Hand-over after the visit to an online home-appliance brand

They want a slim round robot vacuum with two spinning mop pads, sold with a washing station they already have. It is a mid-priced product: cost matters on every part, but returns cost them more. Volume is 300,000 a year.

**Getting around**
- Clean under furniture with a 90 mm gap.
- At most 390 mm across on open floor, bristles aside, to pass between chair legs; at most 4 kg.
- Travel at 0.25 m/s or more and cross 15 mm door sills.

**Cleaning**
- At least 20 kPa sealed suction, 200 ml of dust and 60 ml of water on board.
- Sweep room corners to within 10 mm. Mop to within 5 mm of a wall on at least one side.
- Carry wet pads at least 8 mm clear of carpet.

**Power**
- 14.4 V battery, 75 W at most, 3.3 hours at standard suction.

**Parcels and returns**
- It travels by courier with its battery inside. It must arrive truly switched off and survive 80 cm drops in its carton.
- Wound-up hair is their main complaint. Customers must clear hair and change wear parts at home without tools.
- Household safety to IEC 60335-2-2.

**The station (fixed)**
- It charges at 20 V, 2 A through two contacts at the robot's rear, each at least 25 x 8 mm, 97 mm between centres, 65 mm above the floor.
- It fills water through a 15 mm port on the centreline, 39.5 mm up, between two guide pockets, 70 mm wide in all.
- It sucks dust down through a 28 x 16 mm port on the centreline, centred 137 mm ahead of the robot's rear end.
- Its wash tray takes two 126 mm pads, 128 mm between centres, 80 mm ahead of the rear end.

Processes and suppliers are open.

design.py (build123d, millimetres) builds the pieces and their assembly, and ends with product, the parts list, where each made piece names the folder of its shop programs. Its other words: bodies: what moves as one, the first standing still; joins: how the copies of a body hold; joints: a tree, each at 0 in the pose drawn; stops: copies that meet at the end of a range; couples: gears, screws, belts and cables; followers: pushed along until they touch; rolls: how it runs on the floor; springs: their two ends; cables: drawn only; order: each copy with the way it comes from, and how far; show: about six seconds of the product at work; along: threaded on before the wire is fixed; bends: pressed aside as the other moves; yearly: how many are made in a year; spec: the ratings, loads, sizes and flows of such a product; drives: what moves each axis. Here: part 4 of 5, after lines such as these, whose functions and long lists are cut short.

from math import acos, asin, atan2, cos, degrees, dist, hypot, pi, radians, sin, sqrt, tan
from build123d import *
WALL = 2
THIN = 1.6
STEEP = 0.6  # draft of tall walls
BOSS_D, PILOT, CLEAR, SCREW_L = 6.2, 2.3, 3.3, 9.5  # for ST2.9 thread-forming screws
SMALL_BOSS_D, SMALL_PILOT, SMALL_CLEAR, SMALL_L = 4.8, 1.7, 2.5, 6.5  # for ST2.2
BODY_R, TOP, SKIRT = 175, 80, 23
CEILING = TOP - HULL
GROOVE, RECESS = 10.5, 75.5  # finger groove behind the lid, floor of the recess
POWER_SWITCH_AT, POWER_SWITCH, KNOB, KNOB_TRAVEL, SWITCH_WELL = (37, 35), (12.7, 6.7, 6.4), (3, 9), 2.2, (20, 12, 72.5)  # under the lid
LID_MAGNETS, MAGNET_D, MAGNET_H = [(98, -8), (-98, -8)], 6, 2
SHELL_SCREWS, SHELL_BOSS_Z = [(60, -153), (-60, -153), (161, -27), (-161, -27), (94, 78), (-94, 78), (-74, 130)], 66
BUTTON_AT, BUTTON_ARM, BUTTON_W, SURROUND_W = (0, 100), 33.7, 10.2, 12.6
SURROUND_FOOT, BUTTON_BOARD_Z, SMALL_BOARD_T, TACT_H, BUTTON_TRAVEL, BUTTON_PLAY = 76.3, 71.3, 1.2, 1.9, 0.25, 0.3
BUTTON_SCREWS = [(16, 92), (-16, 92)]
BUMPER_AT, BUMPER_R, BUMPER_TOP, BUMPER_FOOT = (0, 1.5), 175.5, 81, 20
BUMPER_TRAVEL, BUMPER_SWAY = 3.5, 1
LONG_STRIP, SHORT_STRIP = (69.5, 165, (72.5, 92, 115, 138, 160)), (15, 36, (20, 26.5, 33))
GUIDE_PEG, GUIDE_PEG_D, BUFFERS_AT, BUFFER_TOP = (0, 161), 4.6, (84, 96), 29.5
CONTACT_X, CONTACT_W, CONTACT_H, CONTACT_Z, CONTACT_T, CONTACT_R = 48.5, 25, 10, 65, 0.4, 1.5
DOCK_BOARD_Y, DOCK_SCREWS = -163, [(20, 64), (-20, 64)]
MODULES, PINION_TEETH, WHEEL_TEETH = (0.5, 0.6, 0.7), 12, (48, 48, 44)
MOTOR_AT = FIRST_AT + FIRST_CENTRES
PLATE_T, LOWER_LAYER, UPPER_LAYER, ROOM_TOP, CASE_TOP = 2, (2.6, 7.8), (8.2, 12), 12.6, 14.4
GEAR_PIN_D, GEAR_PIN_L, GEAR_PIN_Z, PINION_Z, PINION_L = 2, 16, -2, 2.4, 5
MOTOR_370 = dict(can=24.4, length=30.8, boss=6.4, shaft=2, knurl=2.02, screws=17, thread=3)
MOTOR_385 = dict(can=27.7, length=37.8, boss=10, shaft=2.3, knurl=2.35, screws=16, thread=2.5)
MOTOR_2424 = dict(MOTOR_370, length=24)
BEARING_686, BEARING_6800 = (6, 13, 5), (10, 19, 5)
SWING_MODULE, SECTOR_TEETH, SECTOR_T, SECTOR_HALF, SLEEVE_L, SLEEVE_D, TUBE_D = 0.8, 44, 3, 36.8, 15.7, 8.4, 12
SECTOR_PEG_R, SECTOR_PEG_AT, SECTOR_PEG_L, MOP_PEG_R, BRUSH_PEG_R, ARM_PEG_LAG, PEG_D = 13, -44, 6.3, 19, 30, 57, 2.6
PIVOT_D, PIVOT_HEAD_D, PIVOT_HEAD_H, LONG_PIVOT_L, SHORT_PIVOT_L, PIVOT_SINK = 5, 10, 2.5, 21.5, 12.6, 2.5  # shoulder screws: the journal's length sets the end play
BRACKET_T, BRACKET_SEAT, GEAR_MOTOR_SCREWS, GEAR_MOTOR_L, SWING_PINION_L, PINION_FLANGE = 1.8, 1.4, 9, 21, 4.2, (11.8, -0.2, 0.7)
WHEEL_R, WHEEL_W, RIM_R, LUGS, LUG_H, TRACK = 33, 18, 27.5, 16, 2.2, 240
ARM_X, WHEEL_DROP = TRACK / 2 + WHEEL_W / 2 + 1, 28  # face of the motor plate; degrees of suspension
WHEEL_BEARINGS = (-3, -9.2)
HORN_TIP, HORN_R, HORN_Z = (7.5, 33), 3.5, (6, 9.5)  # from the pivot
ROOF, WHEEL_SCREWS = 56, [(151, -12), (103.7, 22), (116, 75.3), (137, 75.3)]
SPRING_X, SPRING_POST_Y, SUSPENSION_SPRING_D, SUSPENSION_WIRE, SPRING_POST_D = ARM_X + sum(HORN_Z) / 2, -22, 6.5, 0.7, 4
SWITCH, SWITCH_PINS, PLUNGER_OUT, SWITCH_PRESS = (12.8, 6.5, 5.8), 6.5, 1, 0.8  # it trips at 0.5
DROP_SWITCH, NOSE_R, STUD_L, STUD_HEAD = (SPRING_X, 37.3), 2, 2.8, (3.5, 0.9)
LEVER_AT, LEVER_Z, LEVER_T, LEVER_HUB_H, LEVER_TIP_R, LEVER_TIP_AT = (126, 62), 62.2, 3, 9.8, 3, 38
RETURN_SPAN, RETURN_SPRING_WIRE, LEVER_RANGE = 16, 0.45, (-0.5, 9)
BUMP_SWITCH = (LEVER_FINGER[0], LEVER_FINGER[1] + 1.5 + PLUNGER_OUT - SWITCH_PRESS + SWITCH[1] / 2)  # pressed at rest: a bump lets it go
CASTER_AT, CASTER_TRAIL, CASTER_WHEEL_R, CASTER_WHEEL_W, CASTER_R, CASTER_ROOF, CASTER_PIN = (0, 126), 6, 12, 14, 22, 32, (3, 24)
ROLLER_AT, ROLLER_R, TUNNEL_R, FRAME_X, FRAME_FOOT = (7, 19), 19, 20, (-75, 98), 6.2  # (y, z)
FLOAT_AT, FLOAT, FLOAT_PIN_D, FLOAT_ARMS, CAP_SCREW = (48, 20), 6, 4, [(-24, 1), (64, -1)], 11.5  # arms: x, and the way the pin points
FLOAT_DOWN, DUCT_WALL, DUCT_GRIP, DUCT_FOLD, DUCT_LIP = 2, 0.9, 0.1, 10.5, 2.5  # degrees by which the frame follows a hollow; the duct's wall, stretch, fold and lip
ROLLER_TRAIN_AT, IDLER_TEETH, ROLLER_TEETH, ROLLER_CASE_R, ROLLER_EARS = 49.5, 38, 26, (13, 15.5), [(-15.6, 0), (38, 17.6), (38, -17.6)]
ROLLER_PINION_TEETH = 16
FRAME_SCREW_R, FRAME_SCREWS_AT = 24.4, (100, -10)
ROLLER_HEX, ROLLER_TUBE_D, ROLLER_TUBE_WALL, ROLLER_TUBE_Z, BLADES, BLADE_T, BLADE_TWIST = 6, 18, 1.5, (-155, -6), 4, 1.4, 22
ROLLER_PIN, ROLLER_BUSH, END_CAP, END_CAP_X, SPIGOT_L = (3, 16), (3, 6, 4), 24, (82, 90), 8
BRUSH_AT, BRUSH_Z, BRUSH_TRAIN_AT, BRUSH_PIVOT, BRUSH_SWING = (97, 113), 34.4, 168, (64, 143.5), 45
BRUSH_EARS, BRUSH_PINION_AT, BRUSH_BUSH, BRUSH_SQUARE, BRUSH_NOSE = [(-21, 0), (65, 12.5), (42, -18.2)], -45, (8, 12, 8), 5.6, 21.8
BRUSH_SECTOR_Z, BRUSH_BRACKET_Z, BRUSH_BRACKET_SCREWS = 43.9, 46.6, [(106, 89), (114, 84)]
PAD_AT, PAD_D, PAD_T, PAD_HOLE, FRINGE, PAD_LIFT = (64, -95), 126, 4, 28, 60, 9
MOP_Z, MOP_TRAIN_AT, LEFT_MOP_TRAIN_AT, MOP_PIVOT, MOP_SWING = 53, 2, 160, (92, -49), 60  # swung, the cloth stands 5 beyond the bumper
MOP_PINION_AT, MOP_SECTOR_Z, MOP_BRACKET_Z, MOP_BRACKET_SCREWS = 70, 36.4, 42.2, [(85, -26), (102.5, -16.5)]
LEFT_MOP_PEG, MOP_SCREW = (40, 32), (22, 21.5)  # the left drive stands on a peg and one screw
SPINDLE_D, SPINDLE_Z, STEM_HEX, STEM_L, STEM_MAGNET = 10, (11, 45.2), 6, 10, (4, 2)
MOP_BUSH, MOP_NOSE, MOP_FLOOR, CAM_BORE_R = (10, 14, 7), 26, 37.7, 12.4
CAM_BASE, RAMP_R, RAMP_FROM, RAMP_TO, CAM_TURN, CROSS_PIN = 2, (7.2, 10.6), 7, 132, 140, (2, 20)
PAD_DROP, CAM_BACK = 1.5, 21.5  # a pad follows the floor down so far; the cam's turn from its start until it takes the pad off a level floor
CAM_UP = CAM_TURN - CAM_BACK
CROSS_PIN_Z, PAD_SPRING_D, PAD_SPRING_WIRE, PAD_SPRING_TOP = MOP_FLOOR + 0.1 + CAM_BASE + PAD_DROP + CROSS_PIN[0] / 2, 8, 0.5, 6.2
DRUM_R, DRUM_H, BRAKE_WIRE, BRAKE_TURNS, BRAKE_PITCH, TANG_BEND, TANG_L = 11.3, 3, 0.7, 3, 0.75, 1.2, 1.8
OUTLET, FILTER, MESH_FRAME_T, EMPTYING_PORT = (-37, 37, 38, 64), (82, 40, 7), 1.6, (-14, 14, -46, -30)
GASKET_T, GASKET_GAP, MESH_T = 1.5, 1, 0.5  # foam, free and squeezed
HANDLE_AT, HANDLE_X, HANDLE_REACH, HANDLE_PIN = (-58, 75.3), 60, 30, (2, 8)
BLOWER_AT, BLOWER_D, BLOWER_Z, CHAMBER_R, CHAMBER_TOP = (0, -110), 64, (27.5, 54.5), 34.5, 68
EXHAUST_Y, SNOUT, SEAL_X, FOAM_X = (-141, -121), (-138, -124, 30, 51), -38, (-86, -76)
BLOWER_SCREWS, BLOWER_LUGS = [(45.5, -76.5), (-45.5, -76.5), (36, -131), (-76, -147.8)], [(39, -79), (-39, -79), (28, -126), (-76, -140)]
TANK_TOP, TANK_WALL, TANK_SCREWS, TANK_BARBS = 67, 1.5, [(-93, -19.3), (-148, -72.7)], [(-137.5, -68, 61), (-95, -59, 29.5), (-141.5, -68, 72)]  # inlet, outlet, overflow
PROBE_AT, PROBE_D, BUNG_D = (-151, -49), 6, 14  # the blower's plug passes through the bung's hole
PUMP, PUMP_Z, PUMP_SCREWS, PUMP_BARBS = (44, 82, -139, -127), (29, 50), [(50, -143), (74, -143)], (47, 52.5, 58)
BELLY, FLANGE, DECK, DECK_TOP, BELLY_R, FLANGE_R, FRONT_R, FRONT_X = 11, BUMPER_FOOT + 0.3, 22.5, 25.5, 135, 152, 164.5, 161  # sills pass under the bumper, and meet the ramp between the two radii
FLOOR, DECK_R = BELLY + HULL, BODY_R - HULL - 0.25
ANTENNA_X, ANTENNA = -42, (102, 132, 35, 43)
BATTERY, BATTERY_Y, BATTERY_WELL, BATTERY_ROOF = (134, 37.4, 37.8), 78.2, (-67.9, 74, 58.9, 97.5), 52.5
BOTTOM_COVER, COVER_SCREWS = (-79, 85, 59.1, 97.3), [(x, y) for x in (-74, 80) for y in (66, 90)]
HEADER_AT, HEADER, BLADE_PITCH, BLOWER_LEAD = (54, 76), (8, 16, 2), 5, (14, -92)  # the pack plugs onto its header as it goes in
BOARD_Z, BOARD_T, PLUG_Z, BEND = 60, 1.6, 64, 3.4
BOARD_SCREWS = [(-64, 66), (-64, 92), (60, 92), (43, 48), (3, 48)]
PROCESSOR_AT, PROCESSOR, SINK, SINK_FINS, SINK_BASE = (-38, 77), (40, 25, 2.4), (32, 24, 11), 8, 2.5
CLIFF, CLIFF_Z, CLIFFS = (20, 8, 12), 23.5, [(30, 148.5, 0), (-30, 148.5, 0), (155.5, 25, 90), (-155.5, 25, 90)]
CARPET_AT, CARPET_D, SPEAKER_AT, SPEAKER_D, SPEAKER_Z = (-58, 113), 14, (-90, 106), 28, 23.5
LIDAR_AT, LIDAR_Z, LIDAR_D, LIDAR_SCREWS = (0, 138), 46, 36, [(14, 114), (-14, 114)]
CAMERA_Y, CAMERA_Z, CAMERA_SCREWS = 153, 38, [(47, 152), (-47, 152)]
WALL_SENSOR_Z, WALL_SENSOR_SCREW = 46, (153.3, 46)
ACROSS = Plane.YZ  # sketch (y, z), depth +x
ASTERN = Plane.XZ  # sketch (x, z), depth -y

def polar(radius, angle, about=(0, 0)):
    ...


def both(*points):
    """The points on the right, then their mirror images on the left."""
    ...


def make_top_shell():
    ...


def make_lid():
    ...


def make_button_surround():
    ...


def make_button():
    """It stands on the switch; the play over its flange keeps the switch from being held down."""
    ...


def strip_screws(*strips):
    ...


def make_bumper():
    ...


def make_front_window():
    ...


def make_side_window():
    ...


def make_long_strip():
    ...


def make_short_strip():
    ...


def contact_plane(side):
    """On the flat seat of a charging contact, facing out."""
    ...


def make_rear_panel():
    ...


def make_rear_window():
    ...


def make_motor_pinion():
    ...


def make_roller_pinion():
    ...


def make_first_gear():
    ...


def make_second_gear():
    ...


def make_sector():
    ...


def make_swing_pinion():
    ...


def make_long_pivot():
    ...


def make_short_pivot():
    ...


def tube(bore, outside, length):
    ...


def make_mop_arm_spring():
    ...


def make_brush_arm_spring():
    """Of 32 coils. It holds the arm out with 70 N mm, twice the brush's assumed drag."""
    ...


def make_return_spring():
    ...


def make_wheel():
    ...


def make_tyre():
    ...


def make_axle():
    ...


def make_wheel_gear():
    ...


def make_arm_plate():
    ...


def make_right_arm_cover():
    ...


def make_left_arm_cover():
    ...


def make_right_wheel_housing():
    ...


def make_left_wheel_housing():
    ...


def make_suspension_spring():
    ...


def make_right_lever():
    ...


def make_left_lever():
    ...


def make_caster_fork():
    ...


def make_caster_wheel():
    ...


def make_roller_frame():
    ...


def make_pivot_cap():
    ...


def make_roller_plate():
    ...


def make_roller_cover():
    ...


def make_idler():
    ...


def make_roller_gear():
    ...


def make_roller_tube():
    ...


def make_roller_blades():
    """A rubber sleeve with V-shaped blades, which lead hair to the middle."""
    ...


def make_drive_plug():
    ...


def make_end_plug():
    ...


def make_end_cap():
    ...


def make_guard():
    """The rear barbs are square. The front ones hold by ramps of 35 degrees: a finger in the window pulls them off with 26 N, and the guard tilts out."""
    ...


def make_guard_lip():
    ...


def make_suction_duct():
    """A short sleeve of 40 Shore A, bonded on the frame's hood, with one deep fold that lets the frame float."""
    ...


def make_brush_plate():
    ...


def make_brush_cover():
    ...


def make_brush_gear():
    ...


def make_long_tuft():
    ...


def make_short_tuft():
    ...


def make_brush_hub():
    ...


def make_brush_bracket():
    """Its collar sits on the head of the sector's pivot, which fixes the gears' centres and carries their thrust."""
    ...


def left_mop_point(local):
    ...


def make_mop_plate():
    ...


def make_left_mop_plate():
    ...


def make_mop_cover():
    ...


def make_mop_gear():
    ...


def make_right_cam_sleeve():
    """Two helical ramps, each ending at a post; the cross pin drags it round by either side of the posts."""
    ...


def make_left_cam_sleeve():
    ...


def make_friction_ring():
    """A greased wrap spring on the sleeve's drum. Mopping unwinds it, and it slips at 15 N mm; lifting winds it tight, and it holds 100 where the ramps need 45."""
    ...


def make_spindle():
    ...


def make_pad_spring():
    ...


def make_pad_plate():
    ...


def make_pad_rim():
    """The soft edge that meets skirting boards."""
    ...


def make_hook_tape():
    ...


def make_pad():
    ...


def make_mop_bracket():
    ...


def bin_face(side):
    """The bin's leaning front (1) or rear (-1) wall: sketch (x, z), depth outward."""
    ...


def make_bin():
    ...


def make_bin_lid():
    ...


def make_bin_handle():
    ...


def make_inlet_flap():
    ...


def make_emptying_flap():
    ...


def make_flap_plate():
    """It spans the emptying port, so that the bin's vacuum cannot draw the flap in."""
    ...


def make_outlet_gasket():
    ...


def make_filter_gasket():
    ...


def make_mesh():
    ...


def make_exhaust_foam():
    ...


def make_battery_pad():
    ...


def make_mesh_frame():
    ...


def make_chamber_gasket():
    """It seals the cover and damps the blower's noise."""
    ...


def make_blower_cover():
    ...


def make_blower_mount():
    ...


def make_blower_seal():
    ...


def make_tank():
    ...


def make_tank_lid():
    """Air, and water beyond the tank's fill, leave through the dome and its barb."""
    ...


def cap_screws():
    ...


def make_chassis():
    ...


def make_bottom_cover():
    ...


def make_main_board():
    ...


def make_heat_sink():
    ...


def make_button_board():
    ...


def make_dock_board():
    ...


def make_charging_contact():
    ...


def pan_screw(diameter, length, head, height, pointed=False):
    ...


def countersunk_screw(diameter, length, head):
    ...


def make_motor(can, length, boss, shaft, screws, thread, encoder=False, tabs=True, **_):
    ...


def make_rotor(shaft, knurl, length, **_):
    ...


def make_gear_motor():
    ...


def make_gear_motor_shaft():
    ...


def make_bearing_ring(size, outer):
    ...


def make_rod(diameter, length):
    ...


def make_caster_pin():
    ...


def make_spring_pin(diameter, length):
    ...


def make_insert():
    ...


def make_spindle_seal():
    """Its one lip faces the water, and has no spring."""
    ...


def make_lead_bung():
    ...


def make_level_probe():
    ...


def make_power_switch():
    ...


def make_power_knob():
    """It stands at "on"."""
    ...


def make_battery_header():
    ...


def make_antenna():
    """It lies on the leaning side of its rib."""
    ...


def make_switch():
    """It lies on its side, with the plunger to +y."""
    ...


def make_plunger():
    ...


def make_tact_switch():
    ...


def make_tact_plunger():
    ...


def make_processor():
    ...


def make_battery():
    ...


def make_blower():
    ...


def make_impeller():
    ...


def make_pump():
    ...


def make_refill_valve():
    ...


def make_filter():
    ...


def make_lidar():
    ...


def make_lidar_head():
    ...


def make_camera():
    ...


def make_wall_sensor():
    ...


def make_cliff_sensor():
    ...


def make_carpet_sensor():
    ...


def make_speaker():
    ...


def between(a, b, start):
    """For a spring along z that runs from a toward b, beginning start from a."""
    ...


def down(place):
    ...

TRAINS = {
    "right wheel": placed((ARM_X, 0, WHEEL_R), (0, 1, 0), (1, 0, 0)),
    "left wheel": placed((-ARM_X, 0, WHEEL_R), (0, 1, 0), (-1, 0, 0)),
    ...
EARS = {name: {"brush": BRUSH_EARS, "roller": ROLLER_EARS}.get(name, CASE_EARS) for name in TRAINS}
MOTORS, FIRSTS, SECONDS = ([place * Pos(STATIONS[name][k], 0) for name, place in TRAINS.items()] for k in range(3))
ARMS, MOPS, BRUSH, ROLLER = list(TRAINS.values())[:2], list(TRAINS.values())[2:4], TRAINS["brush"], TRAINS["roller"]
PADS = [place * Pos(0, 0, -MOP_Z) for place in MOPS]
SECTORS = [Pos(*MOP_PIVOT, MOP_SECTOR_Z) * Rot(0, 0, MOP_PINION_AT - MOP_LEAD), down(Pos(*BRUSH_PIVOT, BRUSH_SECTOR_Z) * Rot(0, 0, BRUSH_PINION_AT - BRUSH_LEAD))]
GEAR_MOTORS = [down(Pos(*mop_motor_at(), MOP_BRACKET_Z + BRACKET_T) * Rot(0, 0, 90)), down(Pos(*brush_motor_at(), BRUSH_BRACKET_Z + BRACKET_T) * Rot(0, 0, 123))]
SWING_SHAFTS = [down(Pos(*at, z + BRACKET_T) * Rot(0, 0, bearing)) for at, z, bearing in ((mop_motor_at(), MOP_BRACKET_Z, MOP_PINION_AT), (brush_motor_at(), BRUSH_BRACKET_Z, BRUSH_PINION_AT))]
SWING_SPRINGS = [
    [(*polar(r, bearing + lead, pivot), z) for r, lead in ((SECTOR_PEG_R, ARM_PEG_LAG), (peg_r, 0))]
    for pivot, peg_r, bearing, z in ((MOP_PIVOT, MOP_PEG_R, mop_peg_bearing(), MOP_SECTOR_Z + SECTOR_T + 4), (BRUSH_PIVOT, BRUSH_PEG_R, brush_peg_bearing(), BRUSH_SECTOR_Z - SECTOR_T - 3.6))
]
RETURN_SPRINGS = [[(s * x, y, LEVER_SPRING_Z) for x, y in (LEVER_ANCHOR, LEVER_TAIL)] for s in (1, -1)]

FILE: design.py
SUSPENSION_SPRINGS = [[(s * SPRING_X, y, WHEEL_R + HORN_TIP[1]) for y in (SPRING_POST_Y, MOTOR_AT + HORN_TIP[0])] for s in (1, -1)]
SWITCHES = [Pos(*at, ROOF) * Rot(0, 0, turn) for at, turn in zip(both(DROP_SWITCH, BUMP_SWITCH), (0, 180) * 2)]
PLUNGERS = [place * Pos(0, -pressed) for place, pressed in zip(SWITCHES, (0, SWITCH_PRESS) * 2)]
# The five pivots: of the pad's and the brush's swing, the two levers and the caster
PIVOT_SEATS = [MOP_SECTOR_Z - 0.1, BRUSH_BRACKET_Z - PIVOT_HEAD_H - LONG_PIVOT_L + PIVOT_SINK, LEVER_Z - 0.1, LEVER_Z - 0.1, CASTER_ROOF - 0.05]
SHOULDERS = [Pos(*at, z - PIVOT_SINK) for at, z in zip([MOP_PIVOT, BRUSH_PIVOT, *both(LEVER_AT), CASTER_AT], PIVOT_SEATS)]
BRAKES = [PADS[0] * Pos(0, 0, MOP_FLOOR + 0.1) * Rot(0, 0, 180), down(PADS[1] * Pos(0, 0, MOP_FLOOR + DRUM_H + 0.05) * Rot(0, 0, 180))]
POWER_PLACE = Pos(*POWER_SWITCH_AT, BOARD_Z + BOARD_T)
CASTER_AXLE = Pos(CASTER_AT[0], CASTER_AT[1] - CASTER_TRAIL, CASTER_WHEEL_R) * Rot(0, 90, 0)
TACT = Pos(*BUTTON_AT, BUTTON_BOARD_Z + SMALL_BOARD_T)
IN_BIN = bin_face(-1).location * Pos(0, DECK_TOP + THIN + 0.02, -THIN - GASKET_GAP) * Rot(0, 180, 0)
DOCK = ASTERN.offset(-DOCK_BOARD_Y).location * Rot(0, 180, 0)


def heads(places, z):
    return [Pos(*at, z) for at in places]


SCREWS = {
    "right housing": heads(WHEEL_SCREWS, WHEEL_R + WALL), "left housing": heads(both(*WHEEL_SCREWS)[4:], WHEEL_R + WALL),
    "caps": heads(cap_screws(), FLOAT_AT[1] + 3.6), "blower": heads(BLOWER_SCREWS, CHAMBER_TOP + 1.8), "tank": heads(TANK_SCREWS, TANK_TOP),
    "pump": heads(PUMP_SCREWS, PUMP_Z[0] + 6), "left mop": heads([left_mop_point(MOP_SCREW)], MOP_Z + PLATE_T),
    "brackets": heads(MOP_BRACKET_SCREWS, MOP_BRACKET_Z + BRACKET_T) + heads(BRUSH_BRACKET_SCREWS, BRUSH_BRACKET_Z + BRACKET_T),
    "sensors": heads(LIDAR_SCREWS, LIDAR_Z + WALL) + heads(CAMERA_SCREWS, CAMERA_Z + WALL) + heads([WALL_SENSOR_SCREW], WALL_SENSOR_Z + WALL),
    "shell": [down(p) for p in heads(SHELL_SCREWS, SHELL_BOSS_Z - WALL)],
}
SMALL_SCREWS = {
    **{name: [down(place * Pos(*at)) for at in EARS[name]] for name, place in TRAINS.items()},
    "frame": [ROLLER * Pos(*polar(FRAME_SCREW_R, ROLLER_TRAIN_AT - a), PLATE_T) for a in FRAME_SCREWS_AT],
    "button": [down(p) for p in heads(BUTTON_SCREWS, BUTTON_BOARD_Z)],
    "dock": [DOCK * Pos(*at, SMALL_BOARD_T) for at in DOCK_SCREWS],
    "board": heads(BOARD_SCREWS, BOARD_Z + BOARD_T),  # short, so that no point reaches the battery below
}

if __name__ == "__main__":
    def each(piece, places):
        return [place * piece for place in places]

    flat = lambda groups: [place for group in groups.values() for place in group]
    bearings = [*(arm * Pos(0, 0, z) for arm in ARMS for z in WHEEL_BEARINGS), *(mop * Pos(0, 0, ROOM_TOP) for mop in MOPS)]
    roller_bearing = ROLLER * Pos(0, 0, PLATE_T - BEARING_6800[2])
    tube_start = ROLLER * Pos(0, 0, ROLLER_TUBE_Z[0])
    end_cap = Pos(END_CAP_X[0], *ROLLER_AT) * Rot(0, 90, 0)
    assembly = Compound(children=[
        make_chassis(),  # Chassis-1
        make_top_shell(),  # Top shell-1
        make_lid(),  # Lid-1
        make_button(),  # Button-1
        make_button_surround(),  # Button surround-1
        make_bumper(),  # Bumper-1
        make_front_window(),  # Front window-1
        make_side_window(),  # Side window-1
        make_long_strip(),  # Long strip-1
        make_short_strip(),  # Short strip-1
        make_rear_panel(),  # Rear panel-1
        make_rear_window(),  # Rear window-1
        *each(make_charging_contact(), [contact_plane(s).location * Pos(0, CONTACT_Z) for s in (1, -1)]),  # Charging contact
        make_bottom_cover(),  # Bottom cover-1
        *each(make_rod(MAGNET_D, MAGNET_H), heads(LID_MAGNETS, RECESS - MAGNET_H - 0.1) + heads(LID_MAGNETS, RECESS + 0.2)),  # Lid magnet
        *each(make_motor(**MOTOR_370, encoder=True), MOTORS[:2]),  # Wheel motor
        *each(make_rotor(**MOTOR_370), MOTORS[:2]),  # Wheel rotor
        *each(make_motor(**MOTOR_2424, tabs=False), MOTORS[2:4]),  # Pad motor
        *each(make_rotor(**MOTOR_2424), MOTORS[2:4]),  # Pad rotor
        MOTORS[4] * make_motor(**MOTOR_370),  # Brush motor-1
        MOTORS[4] * make_rotor(**MOTOR_370),  # Brush rotor-1
        MOTORS[5] * make_motor(**MOTOR_385),  # Roller motor-1
        MOTORS[5] * make_rotor(**MOTOR_385),  # Roller rotor-1
        *each(make_motor_pinion(), [m * Pos(0, 0, PINION_Z) for m in MOTORS[:5]]),  # Motor pinion
        MOTORS[5] * Pos(0, 0, PINION_Z) * make_roller_pinion(),  # Roller pinion-1
        *each(make_first_gear(), FIRSTS),  # First gear
        *each(make_second_gear(), SECONDS[:5]),  # Second gear
        SECONDS[5] * make_idler(),  # Idler-1
        *each(make_rod(GEAR_PIN_D, GEAR_PIN_L), [p * Pos(0, 0, GEAR_PIN_Z) for pair in zip(FIRSTS, SECONDS) for p in pair]),  # Gear pin
        *each(make_bearing_ring(BEARING_686, False), bearings),  # Bearing inner ring
        *each(make_bearing_ring(BEARING_686, True), bearings),  # Bearing outer ring
        *each(make_arm_plate(), ARMS),  # Arm plate
        ARMS[0] * make_right_arm_cover(),  # Right arm cover-1
        ARMS[1] * make_left_arm_cover(),  # Left arm cover-1
        *each(make_wheel_gear(), ARMS),  # Wheel gear
        *each(make_axle(), ARMS),  # Axle
        *each(make_wheel(), ARMS),  # Wheel
        *each(make_tyre(), ARMS),  # Tyre
        make_right_wheel_housing(),  # Right wheel housing-1
        make_left_wheel_housing(),  # Left wheel housing-1
        *each(make_suspension_spring(), [between(*ends, SPRING_POST_D / 2 + 0.05) for ends in SUSPENSION_SPRINGS]),  # Suspension spring
        *each(make_switch(), SWITCHES),  # Microswitch
        *each(make_plunger(), PLUNGERS),  # Microswitch plunger
        make_right_lever(),  # Right lever-1
        make_left_lever(),  # Left lever-1
        *each(make_short_pivot(), [p * Pos(0, 0, SHORT_PIVOT_L) for p in SHOULDERS[2:]]),  # Short pivot
        *each(make_insert(), SHOULDERS),  # Pivot insert
        Pos(*CASTER_AT) * make_caster_fork(),  # Caster fork-1
        CASTER_AXLE * make_caster_wheel(),  # Caster wheel-1
        CASTER_AXLE * Pos(0, 0, -CASTER_PIN[1] / 2) * make_caster_pin(),  # Caster pin-1
        make_roller_frame(),  # Roller frame-1
        *each(make_pivot_cap(), [Pos(x, *FLOAT_AT) * Rot(0, 0, 90 - 90 * way) for x, way in FLOAT_ARMS]),  # Pivot cap
        ROLLER * make_roller_plate(),  # Roller plate-1
        ROLLER * make_roller_cover(),  # Roller cover-1
        ROLLER * make_roller_gear(),  # Roller gear-1
        roller_bearing * make_bearing_ring(BEARING_6800, False),  # Roller bearing inner ring-1
        roller_bearing * make_bearing_ring(BEARING_6800, True),  # Roller bearing outer ring-1
        tube_start * make_roller_tube(),  # Roller tube-1
        tube_start * make_roller_blades(),  # Roller blades-1
        ROLLER * Pos(0, 0, ROLLER_TUBE_Z[1]) * make_drive_plug(),  # Drive plug-1
        down(tube_start) * make_end_plug(),  # End plug-1
        down(tube_start) * Pos(0, 0, -SPIGOT_L) * make_rod(*ROLLER_PIN),  # Roller pin-1
        end_cap * make_end_cap(),  # End cap-1
        end_cap * tube(ROLLER_BUSH[0] + 0.03, *ROLLER_BUSH[1:]),  # Roller bush-1
        make_guard(),  # Guard-1
        make_guard_lip(),  # Guard lip-1
        make_suction_duct(),  # Suction duct-1
        BRUSH * make_brush_plate(),  # Brush plate-1
        BRUSH * make_brush_cover(),  # Brush cover-1
        BRUSH * make_brush_gear(),  # Brush gear-1
        BRUSH * Pos(0, 0, ROOM_TOP) * tube(*BRUSH_BUSH),  # Brush bush-1
        make_brush_hub(),  # Brush hub-1
        make_long_tuft(),  # Long tuft-1
        make_short_tuft(),  # Short tuft-1
        *each(make_sector(), SECTORS),  # Sector
        *each(make_long_pivot(), [p * Pos(0, 0, LONG_PIVOT_L) for p in SHOULDERS[:2]]),  # Long pivot
        Pos(0, 0, MOP_BRACKET_Z) * make_mop_bracket(),  # Mop bracket-1
        Pos(0, 0, BRUSH_BRACKET_Z) * make_brush_bracket(),  # Brush bracket-1
        *each(make_gear_motor(), GEAR_MOTORS),  # Swing motor
        *each(make_gear_motor_shaft(), SWING_SHAFTS),  # Swing shaft
        *each(make_swing_pinion(), [p * Pos(0, 0, BRACKET_T + 1.7) for p in SWING_SHAFTS]),  # Swing pinion
        between(*SWING_SPRINGS[0], PEG_D / 2) * make_mop_arm_spring(),  # Mop arm spring-1
        between(*SWING_SPRINGS[1], PEG_D / 2) * make_brush_arm_spring(),  # Brush arm spring-1
        *each(make_return_spring(), [between(*ends, PEG_D / 2) for ends in RETURN_SPRINGS]),  # Return spring
        MOPS[0] * make_mop_plate(),  # Mop plate-1
        MOPS[1] * make_left_mop_plate(),  # Left mop plate-1
        *each(make_mop_cover(), MOPS),  # Mop cover
        *each(make_mop_gear(), MOPS),  # Mop gear
        PADS[0] * Pos(0, 0, MOP_FLOOR + 0.1) * Rot(0, 0, -CAM_BACK) * make_right_cam_sleeve(),  # Right cam sleeve-1
        PADS[1] * Pos(0, 0, MOP_FLOOR + 0.1) * Rot(0, 0, CAM_BACK) * make_left_cam_sleeve(),  # Left cam sleeve-1
        *each(make_friction_ring(), BRAKES),  # Friction ring
        *each(make_spindle_seal(), [p * Pos(0, 0, MOP_NOSE) for p in PADS]),  # Spindle seal
        *each(tube(*MOP_BUSH), [p * Pos(0, 0, MOP_FLOOR - MOP_BUSH[2]) for p in PADS]),  # Mop bush
        *each(make_spindle(), [p * Pos(0, 0, SPINDLE_Z[0]) for p in PADS]),  # Spindle
        *each(make_rod(*CROSS_PIN), [p * Pos(-CROSS_PIN[1] / 2, 0, CROSS_PIN_Z) * Rot(0, 90, 0) for p in PADS]),  # Cross pin
        *each(make_pad_spring(), [p * Pos(0, 0, SPINDLE_Z[1]) for p in PADS]),  # Pad spring
        *each(make_pad_plate(), PADS),  # Pad plate
        *each(make_pad_rim(), PADS),  # Pad rim
        *each(make_rod(*STEM_MAGNET), [p * Pos(0, 0, SPINDLE_Z[0] + STEM_L - STEM_MAGNET[1]) for p in PADS]),  # Stem magnet
        *each(make_hook_tape(), [p * Pos(0, 0, PAD_T) for p in PADS]),  # Hook tape
        *each(make_pad(), PADS),  # Pad
        make_bin(),  # Bin-1
        make_bin_lid(),  # Bin lid-1
        make_bin_handle(),  # Bin handle-1
        *each(make_spring_pin(*HANDLE_PIN), [Pos(s * (HANDLE_X - 2), *HANDLE_AT) * Rot(0, s * 90, 0) for s in (1, -1)]),  # Handle pin
        IN_BIN * make_filter(),  # Filter-1
        IN_BIN * Pos(0, 0, -GASKET_T) * make_filter_gasket(),  # Filter gasket-1
        IN_BIN * Pos(0, 0, FILTER[2] + MESH_T) * make_mesh_frame(),  # Mesh frame-1
        IN_BIN * Pos(0, 0, FILTER[2]) * make_mesh(),  # Mesh-1
        bin_face(1).location * Pos(0, 0, -THIN - 0.5) * make_inlet_flap(),  # Inlet flap-1
        bin_face(-1).location * make_outlet_gasket(),  # Outlet gasket-1
        Pos(0, 0, DECK_TOP - 1) * make_emptying_flap(),  # Emptying flap-1
        Pos(0, 0, DECK_TOP - 2) * make_flap_plate(),  # Flap plate-1
        make_blower(),  # Blower-1
        make_impeller(),  # Impeller-1
        *each(make_blower_mount(), [Pos(*BLOWER_AT, BLOWER_Z[0] - 2), down(Pos(*BLOWER_AT, BLOWER_Z[1] + 2))]),  # Blower mount
        ACROSS.offset(SEAL_X - 2).location * make_blower_seal(),  # Blower seal-1
        ACROSS.offset(FOAM_X[0]).location * make_exhaust_foam(),  # Exhaust foam-1
        make_blower_cover(),  # Blower cover-1
        Pos(0, 0, CHAMBER_TOP - GASKET_T) * make_chamber_gasket(),  # Chamber gasket-1
        Pos(*BLOWER_LEAD, CHAMBER_TOP) * make_lead_bung(),  # Lead bung-1
        make_tank(),  # Tank-1
        make_tank_lid(),  # Tank lid-1
        Pos(*PROBE_AT, TANK_TOP + TANK_WALL) * make_level_probe(),  # Level probe-1
        make_pump(),  # Pump-1
        make_refill_valve(),  # Refill valve-1
        make_battery(),  # Battery-1
        Pos(0, BATTERY_Y, FLOOR + BATTERY[2]) * make_battery_pad(),  # Battery pad-1
        Pos(0, 0, BOARD_Z) * make_main_board(),  # Main board-1
        Pos(*PROCESSOR_AT, BOARD_Z + BOARD_T) * make_processor(),  # Processor-1
        Pos(*PROCESSOR_AT, BOARD_Z + BOARD_T + PROCESSOR[2]) * make_heat_sink(),  # Heat sink-1
        Pos(ANTENNA_X + WALL / 2, 0, BELLY + 1) * Rot(0, -STEEP, 0) * Pos(0, 0, -BELLY - 1) * make_antenna(),  # Antenna-1
        make_battery_header(),  # Battery header-1
        POWER_PLACE * make_power_switch(),  # Power switch-1
        POWER_PLACE * make_power_knob(),  # Power knob-1
        Pos(0, 0, BUTTON_BOARD_Z) * make_button_board(),  # Button board-1
        DOCK * make_dock_board(),  # Dock board-1
        TACT * make_tact_switch(),  # Tact switch-1
        TACT * make_tact_plunger(),  # Tact plunger-1
        make_lidar(),  # Lidar-1
        make_lidar_head(),  # Lidar head-1
        make_camera(),  # Camera-1
        make_wall_sensor(),  # Wall sensor-1
        *each(make_cliff_sensor(), [Pos(x, y, CLIFF_Z) * Rot(0, 0, turn) for x, y, turn in CLIFFS]),  # Cliff sensor
        Pos(*CARPET_AT, BELLY + 1.5) * make_carpet_sensor(),  # Carpet sensor-1
        Pos(*SPEAKER_AT, SPEAKER_Z) * make_speaker(),  # Speaker-1
        *each(pan_screw(2.9, SCREW_L, 5.5, 2.4, True), flat(SCREWS)),  # Screw
        *each(pan_screw(2.2, SMALL_L, 4.2, 1.8, True), flat(SMALL_SCREWS)),  # Small screw
        *each(countersunk_screw(2.9, SCREW_L, 5.5), [down(p) for p in heads(COVER_SCREWS, BELLY)]),  # Cover screw
        *each(countersunk_screw(2.2, SMALL_L, 3.8), [down(p) for p in heads(strip_screws(LONG_STRIP, SHORT_STRIP), BUMPER_FOOT - WALL + 0.1)]),  # Strip screw
        *each(pan_screw(3, 5, 5.6, 2.4), [m * Pos(0, s * MOTOR_370["screws"] / 2, PLATE_T) for m in MOTORS[:5] for s in (1, -1)]),  # Motor screw
        *each(pan_screw(2.5, 5, 5, 2.1), [MOTORS[5] * Pos(0, s * MOTOR_385["screws"] / 2, PLATE_T) for s in (1, -1)]),  # Roller motor screw

        *each(pan_screw(1.6, 3, 3.2, 1.3), [m * Pos(s * GEAR_MOTOR_SCREWS / 2, 0, BRACKET_SEAT) for m in GEAR_MOTORS for s in (1, -1)]),  # Swing motor screw
    ])


def made(material, finish, *names, **more):
    return {name: {"folder": name.lower().replace(" ", "_"), "material": material, "finish": finish, **more} for name in names}


def unit(bought, *parts, **more):
    """A bought unit, each of its parts as (name, material, finish, grams); more holds for the first."""
    return {name: {"bought": bought, "material": material, "finish": finish, "grams": grams, **(more if k == 0 else {})} for k, (name, material, finish, grams) in enumerate(parts)}


def motor_unit(bought, name, grams, size):
    pitch = {3: 0.5, 2.5: 0.45}[size["thread"]]
    threads = [{"male": False, "d": size["thread"], "pitch": pitch, "from": [0, s * size["screws"] / 2, 0], "to": [0, s * size["screws"] / 2, -4]} for s in (1, -1)]
    return unit(bought, (name + " motor", "steel", "zinc steel", grams - 1), (name + " rotor", "steel", "steel", 1), threads=threads)


def copies(name, *numbers):
    return [f"{name}-{n}" for n in numbers]


def one(*names, n=1):
    return [f"{name}-{n}" for name in names]


def numbered(name, groups):
    numbers = iter(range(1, 200))
    return {key: [f"{name}-{next(numbers)}" for _ in places] for key, places in groups.items()}


def point(place, *at):
    return [round(v, 3) for v in (place * Pos(*(at or (0, 0, 0)))).position]


def axis(place, sign=1):
    return [round(sign * v, 4) + 0 for v in Plane(place).z_dir]


def hinge(name, on, at, way, **more):
    return {"name": name, "type": "hinge", "on": on, "moves": name, "at": list(at), "axis": list(way), **more}


def slide(name, on, at, way, travel, **more):
    return {**hinge(name, on, at, way, range=travel, **more), "type": "slide"}


def put(names, way=None, travel=40, **more):
    return {"put": [names] if isinstance(names, str) else list(names), **({"from": list(way), "travel": travel} if way else {}), **more}


def group(name, *steps):
    return {"group": name, "steps": list(steps)}


UP, DOWN, RIGHT, LEFT, AHEAD, AFT = [0, 0, 1], [0, 0, -1], [1, 0, 0], [-1, 0, 0], [0, 1, 0], [0, -1, 0]
WHITE, BLACK, GREY = "#f3f4f7 plastic", "#1d1e20 plastic", "dark grey plastic"
screw, small = numbered("Screw", SCREWS), numbered("Small screw", SMALL_SCREWS)
strip_set = copies("Strip screw", *range(1, len(strip_screws(LONG_STRIP, SHORT_STRIP)) + 1))
SIDES = [(1, "right", 1), (2, "left", -1)]

pieces = {
    **made("ABS", WHITE, "Top shell", "Lid", "Bumper", "Long strip", "Short strip", "Rear panel"),
    **made("PC", "#d8bc9f paint", "Button"),
    **made("PC", WHITE, "Button surround"),
    **made("PC", "#17130f plastic", "Front window", "Side window", "Rear window"),
    **made("brass C260", "nickel", "Charging contact", set=True),
    **made("PC-ABS V0", BLACK, "Chassis", "Bottom cover"),
    **made("ABS", BLACK, "Right wheel housing", "Left wheel housing", set=True),
    **made("ABS", BLACK, "Wheel", "Blower cover", "Mesh frame", "Bin handle"),
    **made("ABS", GREY, "Roller frame", "Guard", "End cap"),
    **made("ABS", "#c9cacc plastic", "Pad plate"),
    **made("PA6-GF30", BLACK, "Arm plate", "Right arm cover", "Left arm cover", "Roller plate", "Roller cover", "Brush plate", "Brush cover", "Mop plate", "Left mop plate", "Mop cover",
           "Mop bracket", "Brush bracket", "Caster fork"),
    **made("acetal (POM)", "white plastic", "First gear", "Wheel gear", "Mop gear", "Brush gear", "Roller gear", "Swing pinion", "Right cam sleeve", "Left cam sleeve",
           "Right lever", "Left lever", "Pivot cap"),
    **made("acetal (POM)", BLACK, "Caster wheel"),
    **made("PA6", "#e8e2cf plastic", "Second gear", "Idler", "Sector", "Drive plug", "End plug"),
    **made("brass C360", "brass", "Motor pinion", "Roller pinion"),
    **made("cold-heading steel C10C", "zinc steel", "Axle", "Long pivot", "Short pivot"),
    **made("stainless steel 430", "stainless steel", "Spindle"),
    **made("spring steel", "steel", "Suspension spring", "Mop arm spring", "Brush arm spring", "Return spring", "Pad spring"),
    **made("spring steel", "steel", "Friction ring", flexible=True),
    **made("aluminium 6063-T6", "aluminium", "Roller tube", "Heat sink"),
    **made("TPU", "black rubber", "Tyre"),
    **made("TPU", "#2f62cf plastic", "Brush hub", "Pad rim"),
    **made("rubber EPDM", "#2f62cf rubber", "Roller blades"),
    **made("rubber EPDM", "black rubber", "Guard lip", "Suction duct", "Blower mount", "Inlet flap", "Emptying flap", "Blower seal"),
    **made("foam", "dark grey foam", "Outlet gasket", "Filter gasket", "Chamber gasket", "Exhaust foam", "Battery pad"),
    **made("fabric", "dark grey fabric", "Mesh", "Hook tape"),
    **made("felt", "#dedcd8 fabric", "Pad"),  # microfibre pile
    **made("PC", "#55565e plastic", "Bin", "Bin lid", "Flap plate"),
    **made("PP", "#e6e6e0 plastic", "Tank", "Tank lid"),
    **made("FR4", "green", "Main board", "Button board", "Dock board"),
    **motor_unit("brushed DC motor 370 with knurled shaft and magnetic encoder, 14.4 V 5 W, 5100 rpm at 6 mN m, stall 28 mN m at 1.4 A", "Wheel", 58, MOTOR_370),
    **motor_unit("brushless motor 2424 with knurled shaft, driver and speed output, 14.4 V 8 W, 10600 rpm at 5 mN m, limited to 15 mN m at 1.5 A", "Pad", 42, MOTOR_2424),
    **motor_unit("brushed DC motor 370 with knurled shaft, 14.4 V 3 W, 9000 rpm at 2 mN m, stall 14 mN m at 1.1 A", "Brush", 50, MOTOR_370),
    **motor_unit("brushed DC motor 385 with knurled shaft, 14.4 V 12 W, 7800 rpm at 11 mN m, stall 66 mN m at 4.5 A", "Roller", 76, MOTOR_385),
    **unit("micro metal gear motor 12 x 10 with encoder, 12 V, 30 rpm, 0.06 N m, stall 0.2 A", ("Swing motor", "steel", "zinc steel", 9), ("Swing shaft", "steel", "steel", 0.6),
           threads=[{"male": False, "d": 1.6, "pitch": 0.35, "from": [s * GEAR_MOTOR_SCREWS / 2, 0, 0], "to": [s * GEAR_MOTOR_SCREWS / 2, 0, -2]} for s in (1, -1)]),
    **unit("brushless vacuum fan motor with driver, 14.4 V 55 W, 25 kPa", ("Blower", "PBT-GF30", BLACK, 135), ("Impeller", "PBT-GF30", "light grey plastic", 20)),
    **unit("time-of-flight lidar with motor, 5 V 1.5 W", ("Lidar", "PC", BLACK, 25), ("Lidar head", "PC", BLACK, 20)),
    **unit("subminiature microswitch 13 x 6 with pin plunger, 1 A", ("Microswitch", "PBT-GF30", BLACK, 0.5), ("Microswitch plunger", "acetal (POM)", "red plastic", 0.02)),
    **unit("tactile switch 5.2 x 5.2 x 1.9, surface mount, 1.6 N", ("Tact switch", "PBT-GF30", BLACK, 0.1), ("Tact plunger", "brass", "brass", 0.02)),
    **unit("lithium-ion battery pack 4S2P 18650, 14.4 V 6400 mAh, with protection board, fuse, thermistor and a three-way blade socket in its top", ("Battery", "PVC", "#2b57b8 plastic", 450)),
    **unit("battery blade header, 3 ways at 5 mm, 10 A", ("Battery header", "PBT-GF30", BLACK, 1.2)),
    **unit("slide switch SS-12D10 with a knob 9 long, 2 A", ("Power switch", "steel", "zinc steel", 1.5), ("Power knob", "acetal (POM)", "red plastic", 0.2)),
    **unit("system-on-module 40 x 25 with 64 edge pads: quad-core processor, memory, flash, regulators, crystal, Wi-Fi with U.FL socket, 5 V 2.5 W", ("Processor", "FR4", "zinc steel", 6)),
    **unit("self-adhesive Wi-Fi foil antenna 30 x 8 with U.FL lead", ("Antenna", "FR4", BLACK, 0.5)),
    **unit("capacitive water level probe in a rubber bung for a 6 mm hole, 3.3 V", ("Level probe", "rubber EPDM", "black rubber", 1)),
    **unit("split rubber cable bung for a 14 mm hole and a 3 mm lead", ("Lead bung", "rubber EPDM", "black rubber", 0.7)),
    **unit("rotary lip seal 10 x 14 x 3 without spring, NBR, greased", ("Spindle seal", "rubber NBR", "black rubber", 0.3)),
    **unit("camera module 960p with structured light and fill lamp, 5 V 1.5 W", ("Camera", "PC", BLACK, 18)),
    **unit("infrared wall sensor, 3.3 V", ("Wall sensor", "PC", BLACK, 4)),
    **unit("infrared cliff sensor, 3.3 V", ("Cliff sensor", "PC", "#3a2f2f plastic", 2.5)),
    **unit("ultrasonic carpet sensor in a rubber sleeve, 3.3 V", ("Carpet sensor", "rubber EPDM", "black rubber", 4)),
    **unit("waterproof voice speaker 28 x 5, 8 ohm, 1 W", ("Speaker", "steel", "zinc steel", 7)),
    **unit("diaphragm water pump with two outlets, 12 V 2 W", ("Pump", "PP", "light grey plastic", 28)),
    **unit("refill check valve with hose barb, acetal and silicone", ("Refill valve", "acetal (POM)", WHITE, 1)),
    **unit("pleated HEPA filter cartridge 82 x 40 x 7 in an ABS frame", ("Filter", "ABS", "white plastic", 8)),
    **unit("tuft of nylon bristles, 45 long", ("Long tuft", "PA6", BLACK, 0.3), flexible=True),
    **unit("tuft of nylon bristles, 37 long", ("Short tuft", "PA6", BLACK, 0.25), flexible=True),
    **unit("sintered bronze bush 3 x 6 x 4", ("Roller bush", "sintered bronze", "bronze", 0.6)),
    **unit("sintered bronze bush 8 x 12 x 8", ("Brush bush", "sintered bronze", "bronze", 3.4)),
    **unit("sintered bronze bush 10 x 14 x 7", ("Mop bush", "sintered bronze", "bronze", 4)),
    **unit("knurled pin 3 x 24, stainless steel A2", ("Caster pin", "stainless steel 304", "stainless steel", 1.3)),
    **unit("hardened dowel pin 2 m6 x 20, steel, ISO 8734", ("Cross pin", "steel", "steel", 0.49)),
    **unit("slotted spring pin ISO 8752 2 x 8", ("Handle pin", "spring steel", "blackened steel", 0.15)),
    **unit("countersunk tapping screw ISO 7050 ST2.9x9.5", ("Cover screw", "steel", "blackened steel", 0.4),
           threads=[{"male": True, "d": 2.9, "pitch": -1.3, "from": [0, 0, -1.3], "to": [0, 0, -SCREW_L]}]),
    **unit("countersunk tapping screw ISO 7050 ST2.2x6.5", ("Strip screw", "steel", "zinc steel", 0.2),
           threads=[{"male": True, "d": 2.2, "pitch": -0.8, "from": [0, 0, -0.8], "to": [0, 0, -SMALL_L]}]),
    **{name: {"bought": size} for name, size in {  # the motors' screws are set with thread locker
        "Screw": "TAPPING 2.9x9.5", "Small screw": "TAPPING 2.2x6.5", "Motor screw": "ISO7045 M3x5", "Roller motor screw": "ISO7045 M2.5x5", "Swing motor screw": "ISO7045 M1.6x3",
        "Gear pin": "ISO2338 2x16", "Roller pin": "ISO2338 3x16",
        "Bearing inner ring": "BEARING 686", "Bearing outer ring": "BEARING 686", "Roller bearing inner ring": "BEARING 6800", "Roller bearing outer ring": "BEARING 6800",
        "Pivot insert": "INSERT M3x4", "Lid magnet": "MAGNET 6x2", "Stem magnet": "MAGNET 4x2"}.items()},
}

bodies, joints, joins, couples, followers, stops, springs, drives, steps = {"chassis": ["Chassis-1"]}, [], [], [], [], [], [], [], {}


def join(how, *chain):
    joins.extend([a, b, how] for a, b in zip(chain, chain[1:]))


def add_train(name, on, kind, n, plate, cover, output):
    """Rotor and two gears between a motor and its output gear, in the body on. Gives the steps that mount the motor, and those that put in the two gears."""
    k, place, roller = list(TRAINS).index(name) + 1, TRAINS[name], name == "roller"
    way, back = axis(place), axis(place, -1)
    motor, rotor, first, pins = f"{kind} motor-{n}", f"{kind} rotor-{n}", f"First gear-{k}", copies("Gear pin", 2 * k - 1, 2 * k)
    pinion, second = one("Roller pinion", "Idler") if roller else one("Motor pinion", "Second gear", n=k)
    screws = copies("Roller motor screw", 1, 2) if roller else copies("Motor screw", 2 * k - 1, 2 * k)
    bodies.setdefault(on, []).extend([plate, cover, motor, *pins, *screws, *small[name]])
    bodies.update({name + " rotor": [rotor, pinion], name + " first gear": [first], name + " second gear": [second]})
    joints.extend(hinge(f"{name} {part}", on, point(places[k - 1], 0, 0, 5), way) for part, places in (("rotor", MOTORS), ("first gear", FIRSTS), ("second gear", SECONDS)))
    last, middle = (ROLLER_TEETH / IDLER_TEETH, IDLER_TEETH / PINION_TEETH) if roller else (WHEEL_TEETH[2] / PINION_TEETH, WHEEL_TEETH[1] / PINION_TEETH)
    couples.extend([
        {"follows": name + " second gear", "drive": name, "ratio": -last, "between": [second, output]},
        {"follows": name + " first gear", "drive": name + " second gear", "ratio": -middle, "between": [first, second]},
        {"follows": name + " rotor", "drive": name + " first gear", "ratio": -WHEEL_TEETH[0] / (ROLLER_PINION_TEETH if roller else PINION_TEETH), "between": [pinion, first]}])
    join("press", pins[0], plate, pins[1])
    join("press", pinion, rotor)
    return [put(pins, way), put([motor, rotor], back, 50), put(pinion, way), put(screws, way)], [put(first, way), put(second, way)]


def add_swing(name, n, sector, arm, spring, pivot, turn, bracket):
    """A gear motor turns the sector; the arm rides on the sector, and a spring holds it against the sector's stop."""
    motor, shaft, pinion, insert = one("Swing motor", "Swing shaft", "Swing pinion", "Pivot insert", n=n)
    bodies.update({name + " swing": [sector, spring], name + " swing pinion": [shaft, pinion]})
    at = [*pivot, point(SECTORS[n - 1], 0, 0, SECTOR_T + SLEEVE_L / 2)[2]]
    joints.extend([hinge(name + " swing", "chassis", at, UP, range=[0, turn]), hinge(name + " swing pinion", "chassis", point(SWING_SHAFTS[n - 1]), UP),
                   hinge(name + " arm", name + " swing", at, UP, range=[-turn, 0], after={name + " swing": turn})])
    couples.append({"follows": name + " swing pinion", "drive": name + " swing", "ratio": -SECTOR_TEETH / PINION_TEETH, "between": [pinion, sector]})
    stops.append({"joint": name + " arm", "at": 0, "between": [arm, sector]})
    springs.append({"copy": spring, "from": [name + " swing", list(SWING_SPRINGS[n - 1][0])], "to": [name + " arm", list(SWING_SPRINGS[n - 1][1])]})
    drives.append({"joint": name + " swing", "by": [motor, shaft], "rated": 0.19, "peak": 0.6, "speed": 49})
    join("press", pinion, shaft)
    join("press", insert, "Chassis-1")
    steps[name + " swing"] = group(name + " swing drive", put(bracket), put([motor, shaft], UP), put(copies("Swing motor screw", 2 * n - 1, 2 * n), DOWN), put(pinion, DOWN))


for n, side, s in SIDES:
    # Drive wheel, suspension and bumper lever
    name, arm, place, outward, inward = side + " wheel", side + " suspension", ARMS[n - 1], [s, 0, 0], [-s, 0, 0]
    plate, gear, axle, wheel, tyre, spring, pin = one("Arm plate", "Wheel gear", "Axle", "Wheel", "Tyre", "Suspension spring", "Short pivot", n=n)
    insert = f"Pivot insert-{n + 2}"
    cover, housing, lever = one(*(f"{side.title()} {part}" for part in ("arm cover", "wheel housing", "lever")))
    inner, outer = (copies(f"Bearing {ring} ring", 2 * n - 1, 2 * n) for ring in ("inner", "outer"))
    switches, plungers = (copies(part, 2 * n - 1, 2 * n) for part in ("Microswitch", "Microswitch plunger"))
    bodies.update({arm: list(outer), name: [wheel, tyre, axle, gear, *inner], side + " lever": [lever], side + " drop switch": plungers[:1], side + " bump switch": plungers[1:]})
    joints += [hinge(arm, "chassis", (s * ARM_X, MOTOR_AT, WHEEL_R), RIGHT, range=[0, WHEEL_DROP], lifted=True), hinge(name, arm, point(place, 0, 0, -4), outward),
               hinge(side + " lever", "chassis", (s * LEVER_AT[0], LEVER_AT[1], LEVER_Z + 5), [0, 0, s], range=list(LEVER_RANGE))]
    joints += [slide(f"{side} {part} switch", "chassis", point(SWITCHES[2 * n - 2 + k], 0, 2, SWITCH[2] / 2), way, [-pressed, PLUNGER_OUT - pressed])
               for k, (part, way, pressed) in enumerate((("drop", AFT, 0), ("bump", AHEAD, SWITCH_PRESS)))]
    followers += [{"joint": side + " lever", "between": [lever, "Bumper-1"], "toward": -1}, {"joint": side + " drop switch", "between": [plungers[0], cover], "toward": -1},
                  {"joint": side + " bump switch", "between": [plungers[1], lever], "toward": -1}]
    stops += [{"joint": arm, "at": end, "between": [cover, housing]} for end in (0, WHEEL_DROP)]
    stops += [{"joint": side + " lever", "at": end, "between": [lever, housing]} for end in LEVER_RANGE]
    springs += [{"copy": spring, "from": ["chassis", list(SUSPENSION_SPRINGS[n - 1][0])], "to": [arm, list(SUSPENSION_SPRINGS[n - 1][1])]},
                {"copy": f"Return spring-{n}", "from": ["chassis", list(RETURN_SPRINGS[n - 1][0])], "to": [side + " lever", list(RETURN_SPRINGS[n - 1][1])]}]
    drives.append({"joint": name, "by": one("Wheel motor", "Wheel rotor", n=n), "rated": 0.25, "peak": 0.98, "speed": 520})
    mount, gears = add_train(name, arm, "Wheel", n, plate, cover, gear)
    join("press", outer[0], plate, outer[1])
    join("press", inner[0], axle, inner[1])
    join("press", wheel, axle)
    join("overmould", tyre, wheel)
    join("stake", switches[0], housing, switches[1])
    join("press", insert, housing)
    # The axle is pressed into the first bearing over a tube anvil that stands in the second's empty seat.
    # The second then goes on under a sleeve that bears on both its rings, while the axle's head and the plate are backed.
    steps[name] = [
        group(name + " module", put(plate), put([inner[0], outer[0]], outward), put(gear, outward), put(axle, outward), put([inner[1], outer[1]], inward), *mount, *gears,
              put(cover, outward), put(small[name], inward), group(name + " with tyre", put(wheel), put(tyre, inward)), put(f"@{name} with tyre", inward)),
        put(f"@{name} module", UP, 80), put(housing, UP, 60), put(screw[side + " housing"], UP), put(insert, UP), *(put(pair, UP) for pair in zip(switches, plungers)),
        put(spring, UP)]
    steps[side + " lever"] = [put(lever, UP), put(pin, UP), put(f"Return spring-{n}", UP)]

    # Pad drive: spin, and lift by the braked cam sleeve
    name, on, place = side + " pad", "pad arm" if side == "right" else "chassis", PADS[n - 1]
    cover, gear, spindle, pin, spring, bush, brake, seal, disc, rim, magnet, tape, cloth = one(
        "Mop cover", "Mop gear", "Spindle", "Cross pin", "Pad spring", "Mop bush", "Friction ring", "Spindle seal", "Pad plate", "Pad rim", "Stem magnet", "Hook tape", "Pad", n=n)
    plate = "Mop plate-1" if side == "right" else "Left mop plate-1"
    sleeve, (inner, outer) = f"{side.title()} cam sleeve-1", one("Bearing inner ring", "Bearing outer ring", n=n + 4)
    bodies.setdefault(on, []).extend([bush, brake, seal, outer])
    bodies.update({name: [gear, inner, spring], name + " cam": [sleeve], name + " lift": [spindle, pin, disc, rim, magnet, tape], name + " cloth": [cloth]})
    joints += [hinge(name, on, point(place, 0, 0, MOP_Z + ROOM_TOP), UP), hinge(name + " cam", name, point(place, 0, 0, MOP_FLOOR + 1), [0, 0, -s], range=[-CAM_BACK, CAM_UP], holds_by=[brake, sleeve], lifted=True),
               slide(name + " lift", name, point(place, 0, 0, CROSS_PIN_Z), UP, [-PAD_DROP, PAD_LIFT], lifted=True),
               slide(name + " cloth", name + " lift", point(place, 0, 0, PAD_T), DOWN, [0, 20], loose=True)]  # hook and loop hold it
    followers.append({"joint": name + " lift", "between": [pin, sleeve], "toward": -1})
    springs.append({"copy": spring, "from": [name, point(place, 0, 0, MOP_Z + PAD_SPRING_TOP)], "to": [name + " lift", point(place, 0, 0, SPINDLE_Z[1])]})
    drives.append({"joint": name, "by": one("Pad motor", "Pad rotor", n=n), "rated": 0.21, "peak": 0.64, "speed": 1080})
    mount, gears = add_train(name, on, "Pad", n, plate, cover, gear)
    join("press", bush, plate, seal)
    join("press", outer, cover)
    join("press", inner, gear)
    join("press", pin, spindle)
    join("magnet", magnet, spindle)
    join("glue", magnet, disc, tape)
    join("overmould", rim, disc)
    steps[name] = group(
        name + " drive", put(plate), put(seal, DOWN), put(bush, UP), group(name + " brake", put(sleeve), put(brake, DOWN)), put(f"@{name} brake", UP),
        group(name + " spindle", put(spindle), put(pin, axis(place * Rot(0, 90, 0)))),
        put(f"@{name} spindle", UP, 60), put(spring, UP), *mount, put(gear, UP), *gears, put([inner, outer], UP), put(cover, UP), put(small[name], DOWN))
    steps[name + " plate"] = [group(name + " plate", put(disc), put(rim, UP), put(magnet, UP), put(tape, DOWN), put(cloth, DOWN)), put(f"@{name} plate", DOWN)]

add_swing("pad", 1, "Sector-1", "Mop plate-1", "Mop arm spring-1", MOP_PIVOT, MOP_SWING, "Mop bracket-1")
add_swing("brush", 2, "Sector-2", "Brush plate-1", "Brush arm spring-1", BRUSH_PIVOT, BRUSH_SWING, "Brush bracket-1")

bodies.update({
    "brush arm": ["Brush bush-1"], "brush": one("Brush gear", "Brush hub", "Long tuft", "Short tuft"),
    "roller float": [*one("Roller frame", "Guard", "Guard lip", "End cap", "Roller bush", "Roller bearing outer ring"), *small["frame"]],
    "roller": one("Roller gear", "Roller bearing inner ring", "Roller tube", "Roller blades", "Drive plug", "End plug", "Roller pin"),
    "caster": ["Caster fork-1", "Caster pin-1", "Short pivot-3", "Pivot insert-5"], "caster wheel": ["Caster wheel-1"], "impeller": ["Impeller-1"], "lidar": ["Lidar head-1"],
    "bumper": [*one("Bumper", "Front window", "Side window", "Long strip", "Short strip"), *strip_set], "button": one("Button", "Tact plunger"),
    "lid": ["Lid-1", *copies("Lid magnet", 3, 4)], "bin handle": ["Bin handle-1"], "power switch": ["Power knob-1"],
    "bin": [*one("Bin", "Bin lid", "Filter", "Filter gasket", "Mesh frame", "Mesh", "Inlet flap", "Outlet gasket", "Emptying flap", "Flap plate"), *copies("Handle pin", 1, 2)],
})
joints += [
    hinge("brush", "brush arm", point(BRUSH, 0, 0, ROOM_TOP), DOWN),
    hinge("roller float", "chassis", (20, *FLOAT_AT), LEFT, range=[-FLOAT_DOWN, FLOAT], holds_by="load", lifted=True),
    hinge("roller", "roller float", point(ROLLER), LEFT),
    hinge("caster", "chassis", (*CASTER_AT, CASTER_ROOF), UP), hinge("caster wheel", "caster", point(CASTER_AXLE), RIGHT),
    hinge("impeller", "chassis", (*BLOWER_AT, BLOWER_Z[0] + 8), DOWN), hinge("lidar", "chassis", (*LIDAR_AT, LIDAR_Z + 5), UP),
    {**slide("bumper", "chassis", (*GUIDE_PEG, FLANGE + 1), AFT, {"slide": [0, BUMPER_TRAVEL], "turn": [-BUMPER_SWAY, BUMPER_SWAY]}), "type": "turn-slide", "about": UP},
    slide("button", "chassis", (*BUTTON_AT, CEILING), DOWN, [-BUTTON_PLAY, BUTTON_TRAVEL]),
    slide("lid", "chassis", (0, -14, TOP), UP, [0, 110], loose=True),  # two pairs of magnets hold it
    slide("bin", "chassis", (0, -46, 50), UP, [0, 60], loose=True, after={"lid": 110}),
    hinge("bin handle", "bin", (0, *HANDLE_AT), RIGHT, range=[0, 90], after={"lid": 110}),
    slide("power switch", "chassis", point(POWER_PLACE, 0, 0, POWER_SWITCH[2]), LEFT, [0, KNOB_TRAVEL], after={"lid": 110}),
]
brush_mount, brush_gears = add_train("brush", "brush arm", "Brush", 1, *one("Brush plate", "Brush cover", "Brush gear"))
roller_mount, roller_gears = add_train("roller", "roller float", "Roller", 1, *one("Roller plate", "Roller cover", "Roller gear"))
stops += [{"joint": "bin handle", "at": end, "between": one("Bin handle", "Bin lid")} for end in (0, 90)]
stops += [{"joint": "roller float", "at": -FLOAT_DOWN, "between": one("Roller frame", "Chassis")}, {"joint": "roller float", "at": FLOAT, "between": one("Guard", "Chassis")}]
drives += [
    {"joint": "brush", "by": one("Brush motor", "Brush rotor"), "rated": 0.08, "peak": 0.55, "speed": 900},
    {"joint": "roller", "by": one("Roller motor", "Roller rotor"), "rated": 0.055, "peak": 0.21, "speed": 7200},
    {"joint": "impeller", "by": one("Blower", "Impeller"), "rated": 0.011, "peak": 0.02, "speed": 240000},
    {"joint": "lidar", "by": one("Lidar", "Lidar head"), "rated": 0.001, "peak": 0.003, "speed": 2160},
]
for how, pairs in {
    "press": [("Brush bush", "Brush cover"), ("Roller bush", "End cap"), ("Roller bearing outer ring", "Roller plate"),
              ("Roller bearing inner ring", "Roller gear"), ("Caster pin", "Caster fork"), ("Refill valve", "Rear panel"),
              ("Carpet sensor", "Chassis"), ("Level probe", "Tank lid"), ("Lead bung", "Blower cover")],
    "glue": [("Front window", "Bumper"), ("Side window", "Bumper"), ("Rear window", "Rear panel"), ("Button surround", "Top shell"), ("Guard lip", "Guard"), ("Speaker", "Chassis"),
             ("Mesh", "Mesh frame"), ("Outlet gasket", "Bin"), ("Filter gasket", "Filter"), ("Chamber gasket", "Blower cover"), ("Battery pad", "Battery"), ("Heat sink", "Processor"),
             ("End plug", "Roller tube"), ("Drive plug", "Roller tube"), ("Flap plate", "Emptying flap"), ("Antenna", "Chassis"),
             ("Inlet flap", "Bin"), ("Emptying flap", "Bin")],  # each flap is glued along its wide margin only, and the air bends it open
    "overmould": [("Brush hub", "Long tuft"), ("Brush hub", "Short tuft"), ("Roller blades", "Roller tube"), ("End plug", "Roller pin")],
    "snap": [("Guard", "Roller frame"), ("Bin lid", "Bin"), ("Brush hub", "Brush gear")],  # all come off by hand, for cleaning
    "weld": [("Tank lid", "Tank")], "solder": [("Tact switch", "Button board"), ("Processor", "Main board"), ("Power switch", "Main board"), ("Battery header", "Main board")],
}.items():
    joins += [[*one(*pair), how] for pair in pairs]
joins += [["Pivot insert-5", "Caster fork-1", "press"], *([c, "Chassis-1", "glue"] for c in copies("Cliff sensor", 1, 2, 3, 4))]
for n in (1, 2):  # the contacts' tabs are folded over, not upset
    joins += [[f"Charging contact-{n}", "Rear panel-1", "stake"], [f"Handle pin-{n}", "Bin lid-1", "press"], [f"Lid magnet-{n}", "Top shell-1", "glue"], [f"Lid magnet-{n + 2}", "Lid-1", "glue"]]

# What is overmoulded (tyres, pad rims, roller blades, end plug, brush hub) is listed as put together, but comes so from its mould
order = [
    put("Chassis-1"), put([*copies("Cliff sensor", 1, 2, 3, 4), *copies("Pivot insert", 1, 2), *one("Carpet sensor", "Speaker")], UP), put("Antenna-1", RIGHT, 5),
    group("caster", put("Caster fork-1"), put("Pivot insert-5", UP), put("Caster wheel-1", DOWN), put("Caster pin-1", RIGHT)), put("@caster", DOWN), put("Short pivot-3", UP),
    group("roller module", put("Roller plate-1"), put(one("Roller bearing inner ring", "Roller bearing outer ring"), LEFT), *roller_mount, put("Roller gear-1", LEFT), *roller_gears,
          put("Roller cover-1", LEFT), put(small["roller"], RIGHT), put("Roller frame-1", RIGHT), put(small["frame"], LEFT), put("Suction duct-1", AFT)),
    put("@roller module", UP, 80), put(copies("Pivot cap", 1, 2), UP), put(screw["caps"], UP),
    *steps["right wheel"], *steps["left wheel"],
    put("Blower mount-1", UP, 60), group("blower", put(one("Blower", "Impeller")), put("Blower seal-1", LEFT)), put("@blower", UP, 60), put(["Blower mount-2", "Exhaust foam-1"], UP, 60),
    group("blower cover", put("Blower cover-1"), put("Chamber gasket-1", DOWN)), put("@blower cover", UP), put(screw["blower"], UP), put("Lead bung-1", UP),
    group("tank", put("Tank-1"), put("Tank lid-1", UP), put("Level probe-1", UP)), put("@tank", UP, 60), put("Pump-1", UP), put(screw["tank"] + screw["pump"], UP),
    steps["left pad"], put("@left pad drive", UP, 70), put(screw["left mop"], UP),
    put("Sector-1", UP), steps["right pad"], put("@right pad drive", UP, 70), put("Long pivot-1", UP), put("Mop arm spring-1", in_place="opened"),
    group("brush arm", put("Brush plate-1"), *brush_mount, put("Brush gear-1", DOWN), *brush_gears, group("brush cover", put("Brush cover-1"), put("Brush bush-1", UP)),
          put("@brush cover", DOWN), put(small["brush"], UP)),
    put("@brush arm", UP, 60), put("Brush arm spring-1", UP), put("Sector-2", UP), put("Long pivot-2", UP),
    steps["pad swing"], put("@pad swing drive", UP), steps["brush swing"], put("@brush swing drive", UP), put(screw["brackets"], UP),
